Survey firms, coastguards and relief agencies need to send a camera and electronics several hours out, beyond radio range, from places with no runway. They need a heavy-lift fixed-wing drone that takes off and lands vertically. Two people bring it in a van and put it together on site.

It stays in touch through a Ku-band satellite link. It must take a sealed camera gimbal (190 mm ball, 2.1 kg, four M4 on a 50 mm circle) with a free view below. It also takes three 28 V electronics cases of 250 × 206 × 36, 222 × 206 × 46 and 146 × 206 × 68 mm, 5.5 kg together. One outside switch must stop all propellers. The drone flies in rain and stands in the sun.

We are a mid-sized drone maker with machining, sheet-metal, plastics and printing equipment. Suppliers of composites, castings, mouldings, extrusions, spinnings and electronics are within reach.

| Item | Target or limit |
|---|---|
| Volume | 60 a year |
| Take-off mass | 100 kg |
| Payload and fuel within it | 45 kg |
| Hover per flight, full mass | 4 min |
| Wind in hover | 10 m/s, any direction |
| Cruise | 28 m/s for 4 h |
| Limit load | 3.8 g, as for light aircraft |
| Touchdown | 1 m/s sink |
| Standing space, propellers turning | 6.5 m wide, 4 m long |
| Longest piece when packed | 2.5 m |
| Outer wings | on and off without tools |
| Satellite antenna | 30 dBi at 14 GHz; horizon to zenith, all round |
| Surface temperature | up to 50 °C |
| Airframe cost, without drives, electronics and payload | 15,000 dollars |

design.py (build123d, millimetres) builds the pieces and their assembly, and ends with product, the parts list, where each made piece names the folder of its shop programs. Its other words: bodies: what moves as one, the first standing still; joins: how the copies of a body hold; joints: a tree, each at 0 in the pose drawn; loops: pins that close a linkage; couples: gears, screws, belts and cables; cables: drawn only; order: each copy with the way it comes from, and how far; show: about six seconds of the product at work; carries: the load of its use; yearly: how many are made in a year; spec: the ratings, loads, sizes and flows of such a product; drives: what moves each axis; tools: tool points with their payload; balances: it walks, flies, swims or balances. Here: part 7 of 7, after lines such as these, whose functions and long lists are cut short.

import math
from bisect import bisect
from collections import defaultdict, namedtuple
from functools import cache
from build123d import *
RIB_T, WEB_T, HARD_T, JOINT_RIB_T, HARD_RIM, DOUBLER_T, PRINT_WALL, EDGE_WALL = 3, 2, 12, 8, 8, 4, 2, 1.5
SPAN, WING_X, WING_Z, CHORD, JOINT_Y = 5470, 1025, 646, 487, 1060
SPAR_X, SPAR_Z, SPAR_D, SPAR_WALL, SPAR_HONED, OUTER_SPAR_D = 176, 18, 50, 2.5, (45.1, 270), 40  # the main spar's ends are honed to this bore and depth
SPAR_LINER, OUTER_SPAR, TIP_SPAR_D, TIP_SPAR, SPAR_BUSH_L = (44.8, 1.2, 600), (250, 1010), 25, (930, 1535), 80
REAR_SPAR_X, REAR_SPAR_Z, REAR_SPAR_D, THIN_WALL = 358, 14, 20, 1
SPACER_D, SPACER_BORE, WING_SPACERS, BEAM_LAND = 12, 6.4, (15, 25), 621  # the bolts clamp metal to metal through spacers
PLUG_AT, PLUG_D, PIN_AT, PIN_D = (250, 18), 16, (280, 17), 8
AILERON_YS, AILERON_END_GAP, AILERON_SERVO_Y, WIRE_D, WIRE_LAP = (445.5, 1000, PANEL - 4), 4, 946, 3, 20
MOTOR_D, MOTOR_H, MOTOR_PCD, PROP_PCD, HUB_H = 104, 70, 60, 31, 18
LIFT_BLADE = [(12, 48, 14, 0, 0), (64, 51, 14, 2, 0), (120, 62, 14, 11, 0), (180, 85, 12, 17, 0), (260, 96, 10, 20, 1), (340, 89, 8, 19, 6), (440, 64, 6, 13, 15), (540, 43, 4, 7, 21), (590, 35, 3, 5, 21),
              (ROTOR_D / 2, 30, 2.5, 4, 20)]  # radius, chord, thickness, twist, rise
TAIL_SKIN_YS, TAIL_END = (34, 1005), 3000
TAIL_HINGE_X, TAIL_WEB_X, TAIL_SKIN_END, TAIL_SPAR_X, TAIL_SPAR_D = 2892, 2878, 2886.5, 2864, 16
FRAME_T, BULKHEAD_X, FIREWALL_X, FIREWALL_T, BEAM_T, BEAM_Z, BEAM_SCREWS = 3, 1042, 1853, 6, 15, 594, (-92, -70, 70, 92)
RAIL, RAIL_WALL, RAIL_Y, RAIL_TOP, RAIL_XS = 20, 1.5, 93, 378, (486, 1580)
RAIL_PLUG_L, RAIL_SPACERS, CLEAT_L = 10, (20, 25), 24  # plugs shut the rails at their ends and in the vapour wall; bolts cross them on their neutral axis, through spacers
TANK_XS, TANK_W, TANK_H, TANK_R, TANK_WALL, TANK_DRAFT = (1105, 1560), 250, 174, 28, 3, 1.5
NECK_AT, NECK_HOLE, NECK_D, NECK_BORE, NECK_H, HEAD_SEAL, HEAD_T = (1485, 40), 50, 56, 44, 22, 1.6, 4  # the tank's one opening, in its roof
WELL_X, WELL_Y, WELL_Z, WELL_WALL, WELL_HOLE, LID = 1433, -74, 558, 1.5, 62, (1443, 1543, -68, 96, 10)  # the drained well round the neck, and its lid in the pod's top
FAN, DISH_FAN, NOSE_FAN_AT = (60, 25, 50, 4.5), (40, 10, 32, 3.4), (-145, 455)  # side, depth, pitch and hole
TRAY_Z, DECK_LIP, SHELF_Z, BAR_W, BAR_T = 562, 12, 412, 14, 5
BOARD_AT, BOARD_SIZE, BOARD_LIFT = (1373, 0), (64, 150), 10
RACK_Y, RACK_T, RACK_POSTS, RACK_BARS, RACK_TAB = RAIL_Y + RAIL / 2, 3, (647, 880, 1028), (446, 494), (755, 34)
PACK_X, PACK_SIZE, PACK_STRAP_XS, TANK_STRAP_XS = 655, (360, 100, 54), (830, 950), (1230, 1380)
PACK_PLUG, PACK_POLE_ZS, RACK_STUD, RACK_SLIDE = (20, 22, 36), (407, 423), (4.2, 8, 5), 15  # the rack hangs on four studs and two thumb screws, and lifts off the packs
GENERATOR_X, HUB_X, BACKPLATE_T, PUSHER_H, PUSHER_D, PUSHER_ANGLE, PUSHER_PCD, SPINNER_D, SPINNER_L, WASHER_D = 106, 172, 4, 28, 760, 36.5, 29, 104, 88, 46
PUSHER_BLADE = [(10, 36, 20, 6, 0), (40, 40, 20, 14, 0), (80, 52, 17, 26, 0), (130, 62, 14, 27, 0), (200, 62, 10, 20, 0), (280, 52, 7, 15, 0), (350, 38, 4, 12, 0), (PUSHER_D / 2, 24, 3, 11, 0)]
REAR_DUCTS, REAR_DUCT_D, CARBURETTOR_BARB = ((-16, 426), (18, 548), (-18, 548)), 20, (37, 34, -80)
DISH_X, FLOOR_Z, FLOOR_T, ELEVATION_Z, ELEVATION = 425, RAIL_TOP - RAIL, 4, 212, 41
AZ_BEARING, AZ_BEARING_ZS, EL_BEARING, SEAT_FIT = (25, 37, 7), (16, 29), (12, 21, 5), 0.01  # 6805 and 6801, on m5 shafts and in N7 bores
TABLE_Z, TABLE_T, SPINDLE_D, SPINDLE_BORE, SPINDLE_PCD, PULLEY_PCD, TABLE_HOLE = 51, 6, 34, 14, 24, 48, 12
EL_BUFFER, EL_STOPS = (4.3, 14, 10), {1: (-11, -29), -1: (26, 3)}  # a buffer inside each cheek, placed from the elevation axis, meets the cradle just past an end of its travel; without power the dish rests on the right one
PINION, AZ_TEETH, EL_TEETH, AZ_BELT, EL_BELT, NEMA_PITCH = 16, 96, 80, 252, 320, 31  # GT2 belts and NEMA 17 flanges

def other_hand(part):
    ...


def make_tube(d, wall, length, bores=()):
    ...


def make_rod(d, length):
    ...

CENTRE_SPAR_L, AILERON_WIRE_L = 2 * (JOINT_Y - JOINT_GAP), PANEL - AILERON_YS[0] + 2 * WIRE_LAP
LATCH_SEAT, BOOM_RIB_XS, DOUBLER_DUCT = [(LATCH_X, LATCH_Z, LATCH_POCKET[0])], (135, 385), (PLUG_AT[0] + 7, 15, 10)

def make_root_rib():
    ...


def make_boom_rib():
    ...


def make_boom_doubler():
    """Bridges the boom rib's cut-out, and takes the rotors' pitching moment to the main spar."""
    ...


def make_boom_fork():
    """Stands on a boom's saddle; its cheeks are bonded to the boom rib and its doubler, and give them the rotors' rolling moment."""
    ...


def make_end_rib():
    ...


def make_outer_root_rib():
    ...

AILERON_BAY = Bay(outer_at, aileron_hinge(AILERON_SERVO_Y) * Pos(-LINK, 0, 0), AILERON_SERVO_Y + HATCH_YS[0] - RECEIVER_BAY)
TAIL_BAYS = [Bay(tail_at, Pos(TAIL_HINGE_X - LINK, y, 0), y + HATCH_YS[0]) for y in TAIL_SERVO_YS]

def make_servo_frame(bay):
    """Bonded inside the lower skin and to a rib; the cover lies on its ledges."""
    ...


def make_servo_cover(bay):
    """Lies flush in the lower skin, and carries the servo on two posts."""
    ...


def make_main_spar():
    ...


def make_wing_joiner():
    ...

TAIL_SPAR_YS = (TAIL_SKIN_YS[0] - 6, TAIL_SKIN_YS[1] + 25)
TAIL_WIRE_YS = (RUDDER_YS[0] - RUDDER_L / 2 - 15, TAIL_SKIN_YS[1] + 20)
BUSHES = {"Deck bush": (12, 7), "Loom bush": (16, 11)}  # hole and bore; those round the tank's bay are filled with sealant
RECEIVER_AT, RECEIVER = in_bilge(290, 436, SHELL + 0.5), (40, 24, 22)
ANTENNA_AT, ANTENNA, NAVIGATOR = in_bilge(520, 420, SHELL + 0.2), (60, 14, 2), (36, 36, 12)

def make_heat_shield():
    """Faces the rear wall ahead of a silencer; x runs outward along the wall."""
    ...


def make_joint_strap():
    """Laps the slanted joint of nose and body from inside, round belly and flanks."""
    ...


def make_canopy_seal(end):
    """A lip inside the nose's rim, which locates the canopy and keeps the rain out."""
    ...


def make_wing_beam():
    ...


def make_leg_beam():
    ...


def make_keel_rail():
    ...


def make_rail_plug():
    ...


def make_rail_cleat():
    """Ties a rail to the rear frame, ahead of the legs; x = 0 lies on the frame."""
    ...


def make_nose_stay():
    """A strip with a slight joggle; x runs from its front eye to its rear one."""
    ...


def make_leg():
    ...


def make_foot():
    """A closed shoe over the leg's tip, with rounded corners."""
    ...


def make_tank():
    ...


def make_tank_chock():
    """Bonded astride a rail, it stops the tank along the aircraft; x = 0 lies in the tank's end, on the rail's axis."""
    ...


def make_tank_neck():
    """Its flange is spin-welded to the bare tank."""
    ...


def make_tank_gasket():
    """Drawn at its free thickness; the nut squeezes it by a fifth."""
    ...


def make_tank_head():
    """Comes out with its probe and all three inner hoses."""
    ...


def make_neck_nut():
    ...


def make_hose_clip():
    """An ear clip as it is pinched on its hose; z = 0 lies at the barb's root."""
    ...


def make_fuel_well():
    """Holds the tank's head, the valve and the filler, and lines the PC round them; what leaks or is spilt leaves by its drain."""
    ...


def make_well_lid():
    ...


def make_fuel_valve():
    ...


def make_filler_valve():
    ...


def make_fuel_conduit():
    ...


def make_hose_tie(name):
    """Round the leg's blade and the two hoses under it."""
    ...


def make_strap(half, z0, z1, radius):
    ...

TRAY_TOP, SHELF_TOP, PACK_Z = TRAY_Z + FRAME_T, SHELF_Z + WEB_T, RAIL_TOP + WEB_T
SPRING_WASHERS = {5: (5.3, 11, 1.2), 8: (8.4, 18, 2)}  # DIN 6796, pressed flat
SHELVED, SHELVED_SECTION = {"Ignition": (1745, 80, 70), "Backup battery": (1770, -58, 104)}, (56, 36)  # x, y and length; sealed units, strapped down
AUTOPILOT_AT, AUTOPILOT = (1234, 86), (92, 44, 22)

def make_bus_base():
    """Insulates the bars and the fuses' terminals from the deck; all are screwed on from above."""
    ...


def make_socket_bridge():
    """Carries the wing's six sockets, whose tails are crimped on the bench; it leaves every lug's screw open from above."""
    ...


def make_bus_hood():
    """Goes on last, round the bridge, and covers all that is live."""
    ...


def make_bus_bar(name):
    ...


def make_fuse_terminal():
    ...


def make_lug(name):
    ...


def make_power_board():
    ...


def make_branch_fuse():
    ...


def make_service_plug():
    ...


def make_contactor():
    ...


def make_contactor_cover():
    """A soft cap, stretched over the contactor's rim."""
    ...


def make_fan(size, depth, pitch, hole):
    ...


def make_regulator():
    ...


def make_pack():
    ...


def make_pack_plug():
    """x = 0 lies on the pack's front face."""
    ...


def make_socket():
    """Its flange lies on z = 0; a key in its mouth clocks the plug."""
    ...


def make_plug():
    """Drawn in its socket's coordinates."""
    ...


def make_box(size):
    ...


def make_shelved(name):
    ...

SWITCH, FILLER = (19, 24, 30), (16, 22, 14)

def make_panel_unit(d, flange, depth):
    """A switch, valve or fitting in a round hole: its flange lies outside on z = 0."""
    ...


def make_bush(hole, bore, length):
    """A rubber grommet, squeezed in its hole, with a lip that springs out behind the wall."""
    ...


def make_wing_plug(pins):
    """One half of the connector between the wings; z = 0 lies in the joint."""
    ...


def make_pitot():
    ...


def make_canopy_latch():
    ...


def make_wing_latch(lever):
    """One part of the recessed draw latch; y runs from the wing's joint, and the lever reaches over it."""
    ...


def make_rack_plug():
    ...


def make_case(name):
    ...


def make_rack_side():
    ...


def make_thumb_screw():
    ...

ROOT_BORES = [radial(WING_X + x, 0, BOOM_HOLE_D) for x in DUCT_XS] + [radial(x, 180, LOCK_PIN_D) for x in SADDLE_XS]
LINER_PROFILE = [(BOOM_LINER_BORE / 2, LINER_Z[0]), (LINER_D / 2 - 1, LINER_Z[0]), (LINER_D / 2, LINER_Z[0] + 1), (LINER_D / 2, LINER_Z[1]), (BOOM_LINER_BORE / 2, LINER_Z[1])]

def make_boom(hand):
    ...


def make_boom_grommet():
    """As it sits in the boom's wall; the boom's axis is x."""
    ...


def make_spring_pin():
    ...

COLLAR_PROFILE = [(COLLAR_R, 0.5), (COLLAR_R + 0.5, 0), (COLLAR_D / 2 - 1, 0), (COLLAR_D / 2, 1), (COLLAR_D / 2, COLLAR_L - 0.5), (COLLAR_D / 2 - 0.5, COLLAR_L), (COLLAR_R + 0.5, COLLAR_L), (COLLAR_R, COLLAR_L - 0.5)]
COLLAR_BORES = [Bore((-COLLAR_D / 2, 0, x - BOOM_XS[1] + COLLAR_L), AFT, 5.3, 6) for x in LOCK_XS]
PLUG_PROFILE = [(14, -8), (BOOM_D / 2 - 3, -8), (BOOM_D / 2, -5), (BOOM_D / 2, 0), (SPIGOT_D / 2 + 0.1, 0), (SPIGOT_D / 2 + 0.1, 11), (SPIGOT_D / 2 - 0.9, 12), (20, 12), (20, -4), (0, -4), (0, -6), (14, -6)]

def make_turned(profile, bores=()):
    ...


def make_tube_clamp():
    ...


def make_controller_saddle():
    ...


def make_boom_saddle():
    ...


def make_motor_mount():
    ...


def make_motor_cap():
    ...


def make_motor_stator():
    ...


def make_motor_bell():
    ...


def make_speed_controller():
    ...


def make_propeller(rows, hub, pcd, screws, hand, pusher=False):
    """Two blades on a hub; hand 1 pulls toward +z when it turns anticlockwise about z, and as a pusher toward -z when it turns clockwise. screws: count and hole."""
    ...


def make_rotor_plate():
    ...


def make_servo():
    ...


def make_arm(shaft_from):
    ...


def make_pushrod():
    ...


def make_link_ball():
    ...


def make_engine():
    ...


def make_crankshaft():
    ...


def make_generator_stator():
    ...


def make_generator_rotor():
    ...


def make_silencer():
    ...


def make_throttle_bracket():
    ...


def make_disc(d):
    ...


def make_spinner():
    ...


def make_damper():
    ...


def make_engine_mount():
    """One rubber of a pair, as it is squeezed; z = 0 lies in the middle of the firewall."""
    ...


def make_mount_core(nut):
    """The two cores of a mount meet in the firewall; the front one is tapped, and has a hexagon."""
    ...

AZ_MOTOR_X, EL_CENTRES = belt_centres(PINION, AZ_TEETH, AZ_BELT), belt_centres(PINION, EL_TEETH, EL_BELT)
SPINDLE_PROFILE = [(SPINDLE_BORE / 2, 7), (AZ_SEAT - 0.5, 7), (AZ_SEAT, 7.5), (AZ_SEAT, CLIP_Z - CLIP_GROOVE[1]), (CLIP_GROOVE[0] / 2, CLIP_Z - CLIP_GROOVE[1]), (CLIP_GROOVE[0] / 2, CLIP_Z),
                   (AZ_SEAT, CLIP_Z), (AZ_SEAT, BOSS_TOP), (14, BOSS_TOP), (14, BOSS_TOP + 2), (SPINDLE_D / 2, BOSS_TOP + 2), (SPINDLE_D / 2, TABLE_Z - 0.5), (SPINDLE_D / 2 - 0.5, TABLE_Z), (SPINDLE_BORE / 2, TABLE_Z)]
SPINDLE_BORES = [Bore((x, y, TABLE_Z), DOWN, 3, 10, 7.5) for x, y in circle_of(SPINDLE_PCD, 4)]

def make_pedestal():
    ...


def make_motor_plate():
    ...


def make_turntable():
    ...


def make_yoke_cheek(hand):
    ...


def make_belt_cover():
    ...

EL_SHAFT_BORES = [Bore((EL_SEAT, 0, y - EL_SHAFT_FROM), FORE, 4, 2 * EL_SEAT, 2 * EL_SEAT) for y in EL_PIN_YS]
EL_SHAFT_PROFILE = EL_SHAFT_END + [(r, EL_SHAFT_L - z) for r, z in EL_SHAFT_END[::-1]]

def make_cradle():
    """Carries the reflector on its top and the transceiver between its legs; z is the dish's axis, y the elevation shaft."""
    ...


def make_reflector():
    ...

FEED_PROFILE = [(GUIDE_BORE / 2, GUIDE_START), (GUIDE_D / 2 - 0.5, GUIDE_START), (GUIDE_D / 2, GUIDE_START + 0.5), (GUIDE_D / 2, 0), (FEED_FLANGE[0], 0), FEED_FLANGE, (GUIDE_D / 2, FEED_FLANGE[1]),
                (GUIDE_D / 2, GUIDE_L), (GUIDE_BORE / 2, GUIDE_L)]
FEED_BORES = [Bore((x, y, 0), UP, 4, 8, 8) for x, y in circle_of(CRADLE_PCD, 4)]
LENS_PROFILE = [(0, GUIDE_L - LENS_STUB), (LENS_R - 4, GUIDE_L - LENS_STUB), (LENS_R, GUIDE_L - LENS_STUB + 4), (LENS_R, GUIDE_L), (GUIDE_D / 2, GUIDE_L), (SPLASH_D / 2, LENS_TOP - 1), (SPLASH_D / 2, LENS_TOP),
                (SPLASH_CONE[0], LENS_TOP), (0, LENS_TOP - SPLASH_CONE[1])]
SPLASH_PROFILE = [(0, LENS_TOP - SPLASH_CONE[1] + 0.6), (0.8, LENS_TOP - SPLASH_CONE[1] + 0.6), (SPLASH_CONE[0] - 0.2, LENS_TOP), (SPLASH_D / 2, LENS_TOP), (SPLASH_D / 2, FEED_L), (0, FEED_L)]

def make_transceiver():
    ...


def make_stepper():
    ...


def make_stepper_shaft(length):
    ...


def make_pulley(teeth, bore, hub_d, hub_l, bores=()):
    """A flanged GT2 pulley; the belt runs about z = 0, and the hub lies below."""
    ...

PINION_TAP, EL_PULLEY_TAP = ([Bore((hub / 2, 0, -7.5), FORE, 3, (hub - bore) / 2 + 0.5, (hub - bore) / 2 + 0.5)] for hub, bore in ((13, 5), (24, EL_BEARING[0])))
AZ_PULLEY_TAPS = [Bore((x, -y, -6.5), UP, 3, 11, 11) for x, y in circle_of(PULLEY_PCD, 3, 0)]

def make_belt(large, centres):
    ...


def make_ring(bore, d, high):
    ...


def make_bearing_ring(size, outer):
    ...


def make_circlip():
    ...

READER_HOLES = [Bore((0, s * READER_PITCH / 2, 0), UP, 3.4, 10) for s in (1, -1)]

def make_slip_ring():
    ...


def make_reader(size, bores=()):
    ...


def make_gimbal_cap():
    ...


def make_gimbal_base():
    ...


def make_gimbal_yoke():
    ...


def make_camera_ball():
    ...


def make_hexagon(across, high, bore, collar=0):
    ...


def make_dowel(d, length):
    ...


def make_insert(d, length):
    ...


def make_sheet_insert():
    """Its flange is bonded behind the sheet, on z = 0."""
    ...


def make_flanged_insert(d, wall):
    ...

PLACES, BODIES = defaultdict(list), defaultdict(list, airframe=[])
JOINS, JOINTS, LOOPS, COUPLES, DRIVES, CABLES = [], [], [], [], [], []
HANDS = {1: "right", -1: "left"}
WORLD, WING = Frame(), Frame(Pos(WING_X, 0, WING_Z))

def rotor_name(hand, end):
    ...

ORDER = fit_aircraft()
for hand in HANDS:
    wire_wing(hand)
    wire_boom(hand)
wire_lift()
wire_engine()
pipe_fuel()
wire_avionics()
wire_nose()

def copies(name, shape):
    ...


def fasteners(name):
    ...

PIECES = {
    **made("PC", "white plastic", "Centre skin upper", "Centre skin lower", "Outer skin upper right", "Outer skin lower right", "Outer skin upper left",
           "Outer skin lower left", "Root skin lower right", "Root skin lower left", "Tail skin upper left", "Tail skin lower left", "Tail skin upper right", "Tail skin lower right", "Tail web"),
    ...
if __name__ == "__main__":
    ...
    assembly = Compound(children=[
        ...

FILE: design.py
        *copies("Joint strap", make_joint_strap()),  # Joint strap
        *copies("Aileron servo frame right", make_servo_frame(AILERON_BAY)),  # Aileron servo frame right
        *copies("Aileron servo frame left", other_hand(make_servo_frame(AILERON_BAY))),  # Aileron servo frame left
        *copies("Aileron servo cover right", make_servo_cover(AILERON_BAY)),  # Aileron servo cover right
        *copies("Aileron servo cover left", other_hand(make_servo_cover(AILERON_BAY))),  # Aileron servo cover left
        *copies("Lower servo frame left", make_servo_frame(TAIL_BAYS[0])),  # Lower servo frame left
        *copies("Lower servo frame right", other_hand(make_servo_frame(TAIL_BAYS[0]))),  # Lower servo frame right
        *copies("Lower servo cover left", make_servo_cover(TAIL_BAYS[0])),  # Lower servo cover left
        *copies("Lower servo cover right", other_hand(make_servo_cover(TAIL_BAYS[0]))),  # Lower servo cover right
        *copies("Upper servo frame left", make_servo_frame(TAIL_BAYS[1])),  # Upper servo frame left
        *copies("Upper servo frame right", other_hand(make_servo_frame(TAIL_BAYS[1]))),  # Upper servo frame right
        *copies("Upper servo cover left", make_servo_cover(TAIL_BAYS[1])),  # Upper servo cover left
        *copies("Upper servo cover right", other_hand(make_servo_cover(TAIL_BAYS[1]))),  # Upper servo cover right
        *copies("Dish cradle", make_cradle()),  # Dish cradle
        *copies("Belt cover", make_belt_cover()),  # Belt cover
        *copies("Gimbal cap", make_gimbal_cap()),  # Gimbal cap
        *copies("Bus base", make_bus_base()),  # Bus base
        *copies("Bus hood", make_bus_hood()),  # Bus hood
        *copies("Socket bridge", make_socket_bridge()),  # Socket bridge
        *copies("Main spar", make_main_spar()),  # Main spar

        *copies("Rear spar", make_tube(REAR_SPAR_D, THIN_WALL, CENTRE_SPAR_L)),  # Rear spar
        *copies("Wing joiner", make_wing_joiner()),  # Wing joiner
        *copies("Spar liner", make_tube(*SPAR_LINER)),  # Spar liner
        *copies("Tip spar", make_tube(TIP_SPAR_D, THIN_WALL, TIP_SPAR[1] - TIP_SPAR[0])),  # Tip spar
        *copies("Outer spar", make_tube(OUTER_SPAR_D, THIN_WALL, OUTER_SPAR[1] - OUTER_SPAR[0])),  # Outer spar
        *copies("Tail spar", make_tube(TAIL_SPAR_D, THIN_WALL, TAIL_SPAR_YS[1] - TAIL_SPAR_YS[0])),  # Tail spar
        *copies("Boom right", make_boom(1)),  # Boom right
        *copies("Boom left", make_boom(-1)),  # Boom left
        *copies("Boom liner", make_turned(LINER_PROFILE, ROOT_BORES)),  # Boom liner
        *copies("Aileron wire", make_rod(WIRE_D, AILERON_WIRE_L)),  # Aileron wire
        *copies("Tail wire", make_rod(WIRE_D, TAIL_WIRE_YS[1] - TAIL_WIRE_YS[0])),  # Tail wire
        *copies("Root rib", make_root_rib()),  # Root rib
        *copies("Boom rib", make_boom_rib()),  # Boom rib
        *copies("Boom doubler", make_boom_doubler()),  # Boom doubler
        *copies("Boom fork", make_boom_fork()),  # Boom fork
        *copies("End rib", make_end_rib()),  # End rib
        *copies("Outer root rib", make_outer_root_rib()),  # Outer root rib
        *copies("Wing beam", make_wing_beam()),  # Wing beam
        *copies("Leg beam", make_leg_beam()),  # Leg beam
        *copies("Keel rail", make_keel_rail()),  # Keel rail
        *copies("Rail plug", make_rail_plug()),  # Rail plug
        *copies("Rail cleat", make_rail_cleat()),  # Rail cleat
        *copies("Nose stay", make_nose_stay()),  # Nose stay
        *copies("Rack side", make_rack_side()),  # Rack side
        *copies("Leg", make_leg()),  # Leg
        *copies("Boom plug", make_turned(PLUG_PROFILE)),  # Boom plug
        *copies("Boom collar", make_turned(COLLAR_PROFILE, COLLAR_BORES)),  # Boom collar
        *copies("Boom saddle", make_boom_saddle()),  # Boom saddle
        *copies("Controller saddle", make_controller_saddle()),  # Controller saddle
        *copies("Tube clamp", make_tube_clamp()),  # Tube clamp
        *copies("Motor mount", make_motor_mount()),  # Motor mount
        *copies("Motor cap", make_motor_cap()),  # Motor cap
        *copies("Canopy latch", make_canopy_latch()),  # Canopy latch
        *copies("Throttle bracket", make_throttle_bracket()),  # Throttle bracket
        *copies("Heat shield", make_heat_shield()),  # Heat shield
        *copies("Spinner backplate", make_disc(SPINNER_D)),  # Spinner backplate
        *copies("Propeller washer", make_disc(WASHER_D)),  # Propeller washer
        *copies("Rotor plate", make_rotor_plate()),  # Rotor plate
        *copies("Pedestal", make_pedestal()),  # Pedestal
        *copies("Spindle", make_turned(SPINDLE_PROFILE, SPINDLE_BORES)),  # Spindle
        *copies("Motor plate", make_motor_plate()),  # Motor plate
        *copies("Turntable", make_turntable()),  # Turntable
        *copies("Yoke cheek right", make_yoke_cheek(1)),  # Yoke cheek right
        *copies("Yoke cheek left", make_yoke_cheek(-1)),  # Yoke cheek left
        *copies("Elevation shaft", make_turned(EL_SHAFT_PROFILE, EL_SHAFT_BORES)),  # Elevation shaft
        *copies("Reflector", make_reflector()),  # Reflector
        *copies("Feed", make_turned(FEED_PROFILE, FEED_BORES)),  # Feed
        *copies("Feed lens", make_turned(LENS_PROFILE)),  # Feed lens
        *copies("Splash plate", make_turned(SPLASH_PROFILE)),  # Splash plate
        *copies("Fuel tank", make_tank()),  # Fuel tank
        *copies("Tank chock", make_tank_chock()),  # Tank chock
        *copies("Fuel well", make_fuel_well()),  # Fuel well
        *copies("Well lid", make_well_lid()),  # Well lid
        *copies("Fuel conduit", make_fuel_conduit()),  # Fuel conduit
        *copies("Bus bar", make_bus_bar("Bus bar")),  # Bus bar
        *copies("Return bar", make_bus_bar("Return bar")),  # Return bar
        *copies("Fuse terminal", make_fuse_terminal()),  # Fuse terminal
        *copies("Power board", make_power_board()),  # Power board
        *copies("Foot", make_foot()),  # Foot
        *copies("Lift motor stator", make_motor_stator()),  # Lift motor stator
        *copies("Lift motor bell", make_motor_bell()),  # Lift motor bell
        *copies("Speed controller", make_speed_controller()),  # Speed controller
        *copies("Lift propeller CCW", make_propeller(LIFT_BLADE, HUB_H, PROP_PCD, (4, 4.5), 1)),  # Lift propeller CCW
        *copies("Lift propeller CW", make_propeller(LIFT_BLADE, HUB_H, PROP_PCD, (4, 4.5), -1)),  # Lift propeller CW
        *copies("Pusher propeller", make_propeller(PUSHER_BLADE, PUSHER_H, PUSHER_PCD, (6, 5.5), 1, pusher=True)),  # Pusher propeller
        *copies("Spinner", make_spinner()),  # Spinner
        *copies("Engine", make_engine()),  # Engine
        *copies("Crankshaft", make_crankshaft()),  # Crankshaft
        *copies("Throttle lever", make_arm(0.1)),  # Throttle lever
        *copies("Generator stator", make_generator_stator()),  # Generator stator
        *copies("Generator rotor", make_generator_rotor()),  # Generator rotor
        *copies("Silencer", make_silencer()),  # Silencer
        *copies("Engine mount", make_engine_mount()),  # Engine mount
        *copies("Mount nut", make_mount_core(True)),  # Mount nut
        *copies("Mount sleeve", make_mount_core(False)),  # Mount sleeve
        *copies("Camera damper", make_damper()),  # Camera damper
        *copies("Floor insert", make_flanged_insert(4, FLOOR_T)),  # Floor insert
        *copies("Servo", make_servo()),  # Servo
        *copies("Servo arm", make_arm(3.1)),  # Servo arm
        *copies("Throttle servo", make_servo()),  # Throttle servo
        *copies("Throttle servo arm", make_arm(3.1)),  # Throttle servo arm
        *copies("Pushrod", make_pushrod()),  # Pushrod
        *copies("Link ball", make_link_ball()),  # Link ball
        *copies("Wing latch", make_wing_latch(True)),  # Wing latch
        *copies("Wing latch keeper", make_wing_latch(False)),  # Wing latch keeper
        *copies("Wing plug", make_wing_plug(True)),  # Wing plug
        *copies("Wing socket", make_wing_plug(False)),  # Wing socket
        *copies("Power plug", make_plug()),  # Power plug
        *copies("Power socket", make_socket()),  # Power socket
        *copies("Signal plug", make_plug()),  # Signal plug
        *copies("Signal socket", make_socket()),  # Signal socket
        *copies("Spacer 15", make_ring(SPACER_BORE, SPACER_D, WING_SPACERS[0])),  # Spacer 15
        *copies("Spacer 20", make_ring(SPACER_BORE, SPACER_D, RAIL_SPACERS[0])),  # Spacer 20
        *copies("Spacer 25", make_ring(SPACER_BORE, SPACER_D, WING_SPACERS[1])),  # Spacer 25
        *copies("Canopy seal front right", make_canopy_seal("front")),  # Canopy seal front right
        *copies("Canopy seal front left", other_hand(make_canopy_seal("front"))),  # Canopy seal front left
        *copies("Canopy seal rear right", make_canopy_seal("rear")),  # Canopy seal rear right
        *copies("Canopy seal rear left", other_hand(make_canopy_seal("rear"))),  # Canopy seal rear left
        *copies("Spring pin", make_spring_pin()),  # Spring pin
        *copies("Pitot probe", make_pitot()),  # Pitot probe
        *copies("Lift battery", make_pack()),  # Lift battery
        *copies("Pack plug", make_pack_plug()),  # Pack plug
        *copies("Battery strap", make_strap(RACK_Y, RAIL_TOP - RAIL, RAIL_TOP + WEB_T + PACK_SIZE[2], 2)),  # Battery strap
        *copies("Tank strap", make_strap(TANK_W / 2, RAIL_TOP - RAIL, RAIL_TOP + TANK_H, TANK_R)),  # Tank strap
        *copies("Shelf strap", make_strap(SHELVED_SECTION[0] / 2, SHELF_Z, SHELF_TOP + SHELVED_SECTION[1], 2)),  # Shelf strap
        *copies("Tank neck", make_tank_neck()),  # Tank neck
        *copies("Neck nut", make_neck_nut()),  # Neck nut
        *copies("Tank gasket", make_tank_gasket()),  # Tank gasket
        *copies("Tank head", make_tank_head()),  # Tank head
        *copies("Well seal", make_bush(WELL_HOLE, NECK_D - 0.4, WELL_WALL)),  # Well seal
        *copies("Hose clip", make_hose_clip()),  # Hose clip
        *copies("Upper hose tie", make_hose_tie("Upper hose tie")),  # Upper hose tie
        *copies("Lower hose tie", make_hose_tie("Lower hose tie")),  # Lower hose tie
        *copies("Fuel valve", make_fuel_valve()),  # Fuel valve
        *copies("Master switch", make_panel_unit(*SWITCH)),  # Master switch
        *copies("Stop switch", make_panel_unit(*SWITCH)),  # Stop switch
        *copies("Panel nut M19", make_hexagon(22, 3, SWITCH[0])),  # Panel nut M19
        *copies("Filler valve", make_filler_valve()),  # Filler valve
        *copies("Panel nut M16", make_hexagon(19, 3, FILLER[0])),  # Panel nut M16
        *copies("Service plug", make_service_plug()),  # Service plug
        *copies("Branch fuse", make_branch_fuse()),  # Branch fuse
        *copies("Contactor", make_contactor()),  # Contactor
        *copies("Contactor cover", make_contactor_cover()),  # Contactor cover
        *copies("Fan", make_fan(*FAN)),  # Fan
        *copies("Dish fan", make_fan(*DISH_FAN)),  # Dish fan
        *copies("Generator regulator", make_regulator()),  # Generator regulator
        *copies("Ignition", make_shelved("Ignition")),  # Ignition
        *copies("Backup battery", make_shelved("Backup battery")),  # Backup battery
        *copies("Autopilot", make_box(AUTOPILOT)),  # Autopilot
        *copies("Satellite receiver", make_box(RECEIVER)),  # Satellite receiver
        *copies("Navigation receiver", make_box(NAVIGATOR)),  # Navigation receiver
        *copies("Radio antenna", make_box(ANTENNA)),  # Radio antenna
        *copies("Cable lug", make_lug("Cable lug")),  # Cable lug
        *copies("Twin lug", make_lug("Twin lug")),  # Twin lug
        *copies("Main lug", make_lug("Main lug")),  # Main lug
        *copies("Contactor lug", make_lug("Contactor lug")),  # Contactor lug
        *copies("Spring washer M5", make_ring(*SPRING_WASHERS[5])),  # Spring washer M5
        *copies("Spring washer M8", make_ring(*SPRING_WASHERS[8])),  # Spring washer M8
        *copies("Sheet insert", make_sheet_insert()),  # Sheet insert
        *copies("Rack stud", make_ring(*RACK_STUD)),  # Rack stud
        *copies("Thumb screw", make_thumb_screw()),  # Thumb screw
        *copies("Rack plug", make_rack_plug()),  # Rack plug
        *copies("Standoff", make_hexagon(5.5, BOARD_LIFT, 3)),  # Standoff
        *copies("Antenna controller", make_case("Antenna controller")),  # Antenna controller
        *copies("Modem", make_case("Modem")),  # Modem
        *copies("Payload computer", make_case("Payload computer")),  # Payload computer
        *copies("Transceiver", make_transceiver()),  # Transceiver
        *copies("Azimuth stepper", make_stepper()),  # Azimuth stepper
        *copies("Azimuth stepper shaft", make_stepper_shaft(20)),  # Azimuth stepper shaft
        *copies("Elevation stepper", make_stepper()),  # Elevation stepper
        *copies("Elevation stepper shaft", make_stepper_shaft(24)),  # Elevation stepper shaft
        *copies("Pinion", make_pulley(PINION, 5, 13, 6, PINION_TAP)),  # Pinion
        *copies("Azimuth pulley", make_pulley(AZ_TEETH, SPINDLE_D + 0.1, 56, 2, AZ_PULLEY_TAPS)),  # Azimuth pulley
        *copies("Elevation pulley", make_pulley(EL_TEETH, EL_BEARING[0], 24, 6, EL_PULLEY_TAP)),  # Elevation pulley
        *copies("Azimuth belt", make_belt(AZ_TEETH, AZ_MOTOR_X)),  # Azimuth belt
        *copies("Elevation belt", make_belt(EL_TEETH, EL_CENTRES)),  # Elevation belt
        *copies("Elevation buffer", make_ring(*EL_BUFFER)),  # Elevation buffer
        *copies("Azimuth encoder ring", make_ring(AZ_BEARING[0] + 0.05, 33, 5)),  # Azimuth encoder ring
        *copies("Azimuth encoder", make_reader((7, 16, 8))),  # Azimuth encoder
        *copies("Elevation encoder ring", make_ring(EL_BEARING[0] + 0.05, 33, 5)),  # Elevation encoder ring
        *copies("Elevation encoder", make_reader((12, 20, 6), READER_HOLES)),  # Elevation encoder
        *copies("Slip ring stator", make_slip_ring()),  # Slip ring stator
        *copies("Slip ring rotor", make_ring(0, SPINDLE_BORE - 0.1, 12)),  # Slip ring rotor
        *copies("Circlip", make_circlip()),  # Circlip
        *copies("Gimbal base", make_gimbal_base()),  # Gimbal base
        *copies("Gimbal yoke", make_gimbal_yoke()),  # Gimbal yoke
        *copies("Camera ball", make_camera_ball()),  # Camera ball
        *copies("Firewall bush", make_bush(REAR_DUCT_D, 14, FIREWALL_T)),  # Firewall bush
        *copies("Doubler bush", make_bush(DOUBLER_DUCT[2], 6, DOUBLER_T)),  # Doubler bush
        *copies("Deck bush", make_bush(*BUSHES["Deck bush"], FRAME_T)),  # Deck bush
        *copies("Loom bush", make_bush(*BUSHES["Loom bush"], FRAME_T)),  # Loom bush
        *copies("Boom grommet", make_boom_grommet()),  # Boom grommet
        *copies("Turntable bush", make_bush(TABLE_HOLE, 9, TABLE_T)),  # Turntable bush
        *copies("Bearing 6805 outer", make_bearing_ring(AZ_BEARING, True)),  # Bearing 6805 outer
        *copies("Bearing 6805 inner", make_bearing_ring(AZ_BEARING, False)),  # Bearing 6805 inner
        *copies("Bearing 6801 outer", make_bearing_ring(EL_BEARING, True)),  # Bearing 6801 outer
        *copies("Bearing 6801 inner", make_bearing_ring(EL_BEARING, False)),  # Bearing 6801 inner
        *copies("Wing pin", make_dowel(PIN_D, 24)),  # Wing pin
        *copies("Insert M3", make_insert(3, 5)),  # Insert M3
        *copies("Insert M4", make_insert(4, 6)),  # Insert M4
        *copies("Nut M8", make_hexagon(13, 6.8, 8)),  # Nut M8
        *copies("Lock nut M3", make_hexagon(5.5, 2.4, 3, 1.6)),  # Lock nut M3
        *copies("Lock nut M4", make_hexagon(7, 3.2, 4, 1.8)),  # Lock nut M4
        *copies("Lock nut M6", make_hexagon(10, 5.2, 6, 1.8)),  # Lock nut M6
        *fasteners("Button screw M3x6"),  # Button screw M3x6
        *fasteners("Button screw M3x8"),  # Button screw M3x8
        *fasteners("Button screw M3x12"),  # Button screw M3x12
        *fasteners("Button screw M3x14"),  # Button screw M3x14
        *fasteners("Button screw M3x16"),  # Button screw M3x16
        *fasteners("Button screw M4x8"),  # Button screw M4x8
        *fasteners("Button screw M4x10"),  # Button screw M4x10
        *fasteners("Button screw M4x12"),  # Button screw M4x12
        *fasteners("Button screw M4x16"),  # Button screw M4x16
        *fasteners("Button screw M4x35"),  # Button screw M4x35
        *fasteners("Button screw M5x8"),  # Button screw M5x8
        *fasteners("Button screw M5x10"),  # Button screw M5x10
        *fasteners("Button screw M5x12"),  # Button screw M5x12
        *fasteners("Button screw M5x16"),  # Button screw M5x16
        *fasteners("Button screw M6x20"),  # Button screw M6x20
        *fasteners("Button screw M6x35"),  # Button screw M6x35
        *fasteners("Button screw M6x40"),  # Button screw M6x40
        *fasteners("Button screw M6x55"),  # Button screw M6x55
        *fasteners("Button screw M6x70"),  # Button screw M6x70
        *fasteners("Cap screw M4x12"),  # Cap screw M4x12
        *fasteners("Cap screw M4x16"),  # Cap screw M4x16
        *fasteners("Cap screw M4x20"),  # Cap screw M4x20
        *fasteners("Cap screw M4x25"),  # Cap screw M4x25
        *fasteners("Cap screw M4x45"),  # Cap screw M4x45
        *fasteners("Cap screw M5x16"),  # Cap screw M5x16
        *fasteners("Cap screw M5x20"),  # Cap screw M5x20
        *fasteners("Cap screw M5x45"),  # Cap screw M5x45
        *fasteners("Cap screw M6x16"),  # Cap screw M6x16
        *fasteners("Cap screw M6x45"),  # Cap screw M6x45
        *fasteners("Cap screw M6x55"),  # Cap screw M6x55
        *fasteners("Cap screw M6x80"),  # Cap screw M6x80
        *fasteners("Countersunk screw M4x16"),  # Countersunk screw M4x16
        *fasteners("Countersunk screw M4x25"),  # Countersunk screw M4x25
        *fasteners("Set screw M3x4"),  # Set screw M3x4
        *fasteners("Set screw M3x6"),  # Set screw M3x6
        *fasteners("Set screw M4x6"),  # Set screw M4x6
        *fasteners("Tapping screw"),  # Tapping screw
    ])

ROTORS = [f"{rotor_name(hand, end)} rotor" for hand in HANDS for end in (0, 1)]


def scene(seconds, lift, pusher, throttle=0, roll=0, pitch=0, dish=(0, 0), camera=(0, 0)):
    move = {**dict.fromkeys(ROTORS, 360 * lift), "pusher": 360 * pusher, "throttle servo": throttle, "dish azimuth": dish[0], "dish elevation": dish[1], "camera pan": camera[0], "camera tilt": camera[1]}
    for hand, side in HANDS.items():
        move |= {f"{side} aileron servo": hand * roll, f"{side} lower ruddervator servo": pitch, f"{side} upper ruddervator servo": pitch}
    return {"move": move, "seconds": seconds, "steady": True}


product = {
    "name": "Lift-plus-cruise VTOL drone, 100 kg",
    "yearly": 60,
    "pieces": PIECES,
    "bodies": dict(BODIES),
    "joins": JOINS,
    "joints": JOINTS,
    "loops": LOOPS,
    "couples": COUPLES,
    "drives": DRIVES,  # a rotor's rated torque is that of hover, a few minutes long; the engine is started from outside, by its spinner
    "tools": [{"on": "Keel rail-1", "at": [WING_X + SPAR_X, 0, RAIL_TOP], "payload_kg": 45}],
    "balances": True,
    # Lift rail: two 44 V packs, 89 V (101 V full), 160 A in hover and 320 A at peak, in series through the service plug, which holds the main fuse and is pulled for storage and work.
    #   Each pack has a keyed plug, and lifts out for charging once canopy and rack are off. Leads of 25 mm2, the contactor beside the rack, two bus bars under their hood; an 80 A fuse,
    #   screwed to copper at both ends under spring washers, and a pair of 8 AWG leads to each speed controller (40 A in hover, 80 A at peak), through the plugs at the wing's root
    #   and the pylon; three phase leads and the Hall lead from it to its motor, which it parks for cruise.
    # Avionics rail: 28 V from the generator's regulator (21 A) and the backup battery (30 A), through the master switch to the power board; 19 A with every servo at its rated torque, 24 A at peak.
    #   The board has a fuse for each of the six flight servos (2.5 A at peak, straight from this rail), the throttle servo, the rack, the coil and each of its three converters.
    # Logic rail: 5 V from two converters, one to each of the autopilot's inputs.
    # Ignition rail: 12 V from the third converter to the ignition, which reads the crankshaft's Hall pickup, and to the fuel valve.
    # Arming: the autopilot switches the ignition rail and the contactor's coil apart, by a transistor each, so the engine is started with the lift rail dead.
    # Stop switch: one pole opens the contactor's coil, the other the ignition rail, whatever the autopilot does. The master switch cuts everything. No axis has a brake.
    # Two CAN lines at 500 kbit/s, one for each side, with 120 ohm on the board and in the aileron servo. Each branch carries an outgoing and a returning pair, so that a line runs
    #   without stubs through pitot probe, speed controllers (isolated, fed from the lift rail), tail servos and navigation receiver. The throttle servo has a PWM wire of its own.
    # Position and heading come from the two navigation receivers, 1.9 m out from the bus bars; commands come from the antenna controller's radio, by its own lead to the autopilot.
    # Sensors: the autopilot reads, through the board, the tank's level sender, the ignition's tachometer output, the left head's PT1000, the regulator's current and temperature, and the 28 V rail.
    # Fans, 28 V: one blows the nose's air out through the bulkhead, on the rack's fuse; one lies on the transceiver and one under the regulator, each fed by the unit that it cools.
    # Dish: the antenna controller drives both steppers and reads both encoders and the satellite receiver; the slip ring carries elevation and the transceiver.
    # Camera: 28 V and Ethernet from the rack; its drivers, encoders and slip ring are its own.
    # Fuel: filler valve, dip tube, tank; pick-up hose with its filter, fuel valve, a sheathed hose through the rear bay, the carburettor's own pump. Every hose is clipped on a barb, and all
    #   joints outside the tank but the carburettor's lie in the drained well. The vent runs from a float in the tank over a high loop to the foot of the right rear leg.
    "cables": CABLES,
    "order": ORDER,  # screws in tapped metal are set with threadlocker; those in inserts or through plastics have a dry locking patch, as threadlocker cracks PC
    "show": [scene(1.5, 4, 0, -30, camera=(0, -70)), scene(1.5, 8, 4, 30, 0, -22, (90, 30), (-60, -40)), scene(1.5, 10, 10, 30, 18, 10, (200, -20), (80, -20)), scene(1.5, 11, 16, 0, -18, 22, (360, 0), (0, 0))],
    "carries": [{"on": ["Keel rail-1", "Keel rail-2"], "newtons": 310}],
    "spec": {"size": [TAIL_END, SPAN, 1135], "grams": 68000, "volts": 89},
}
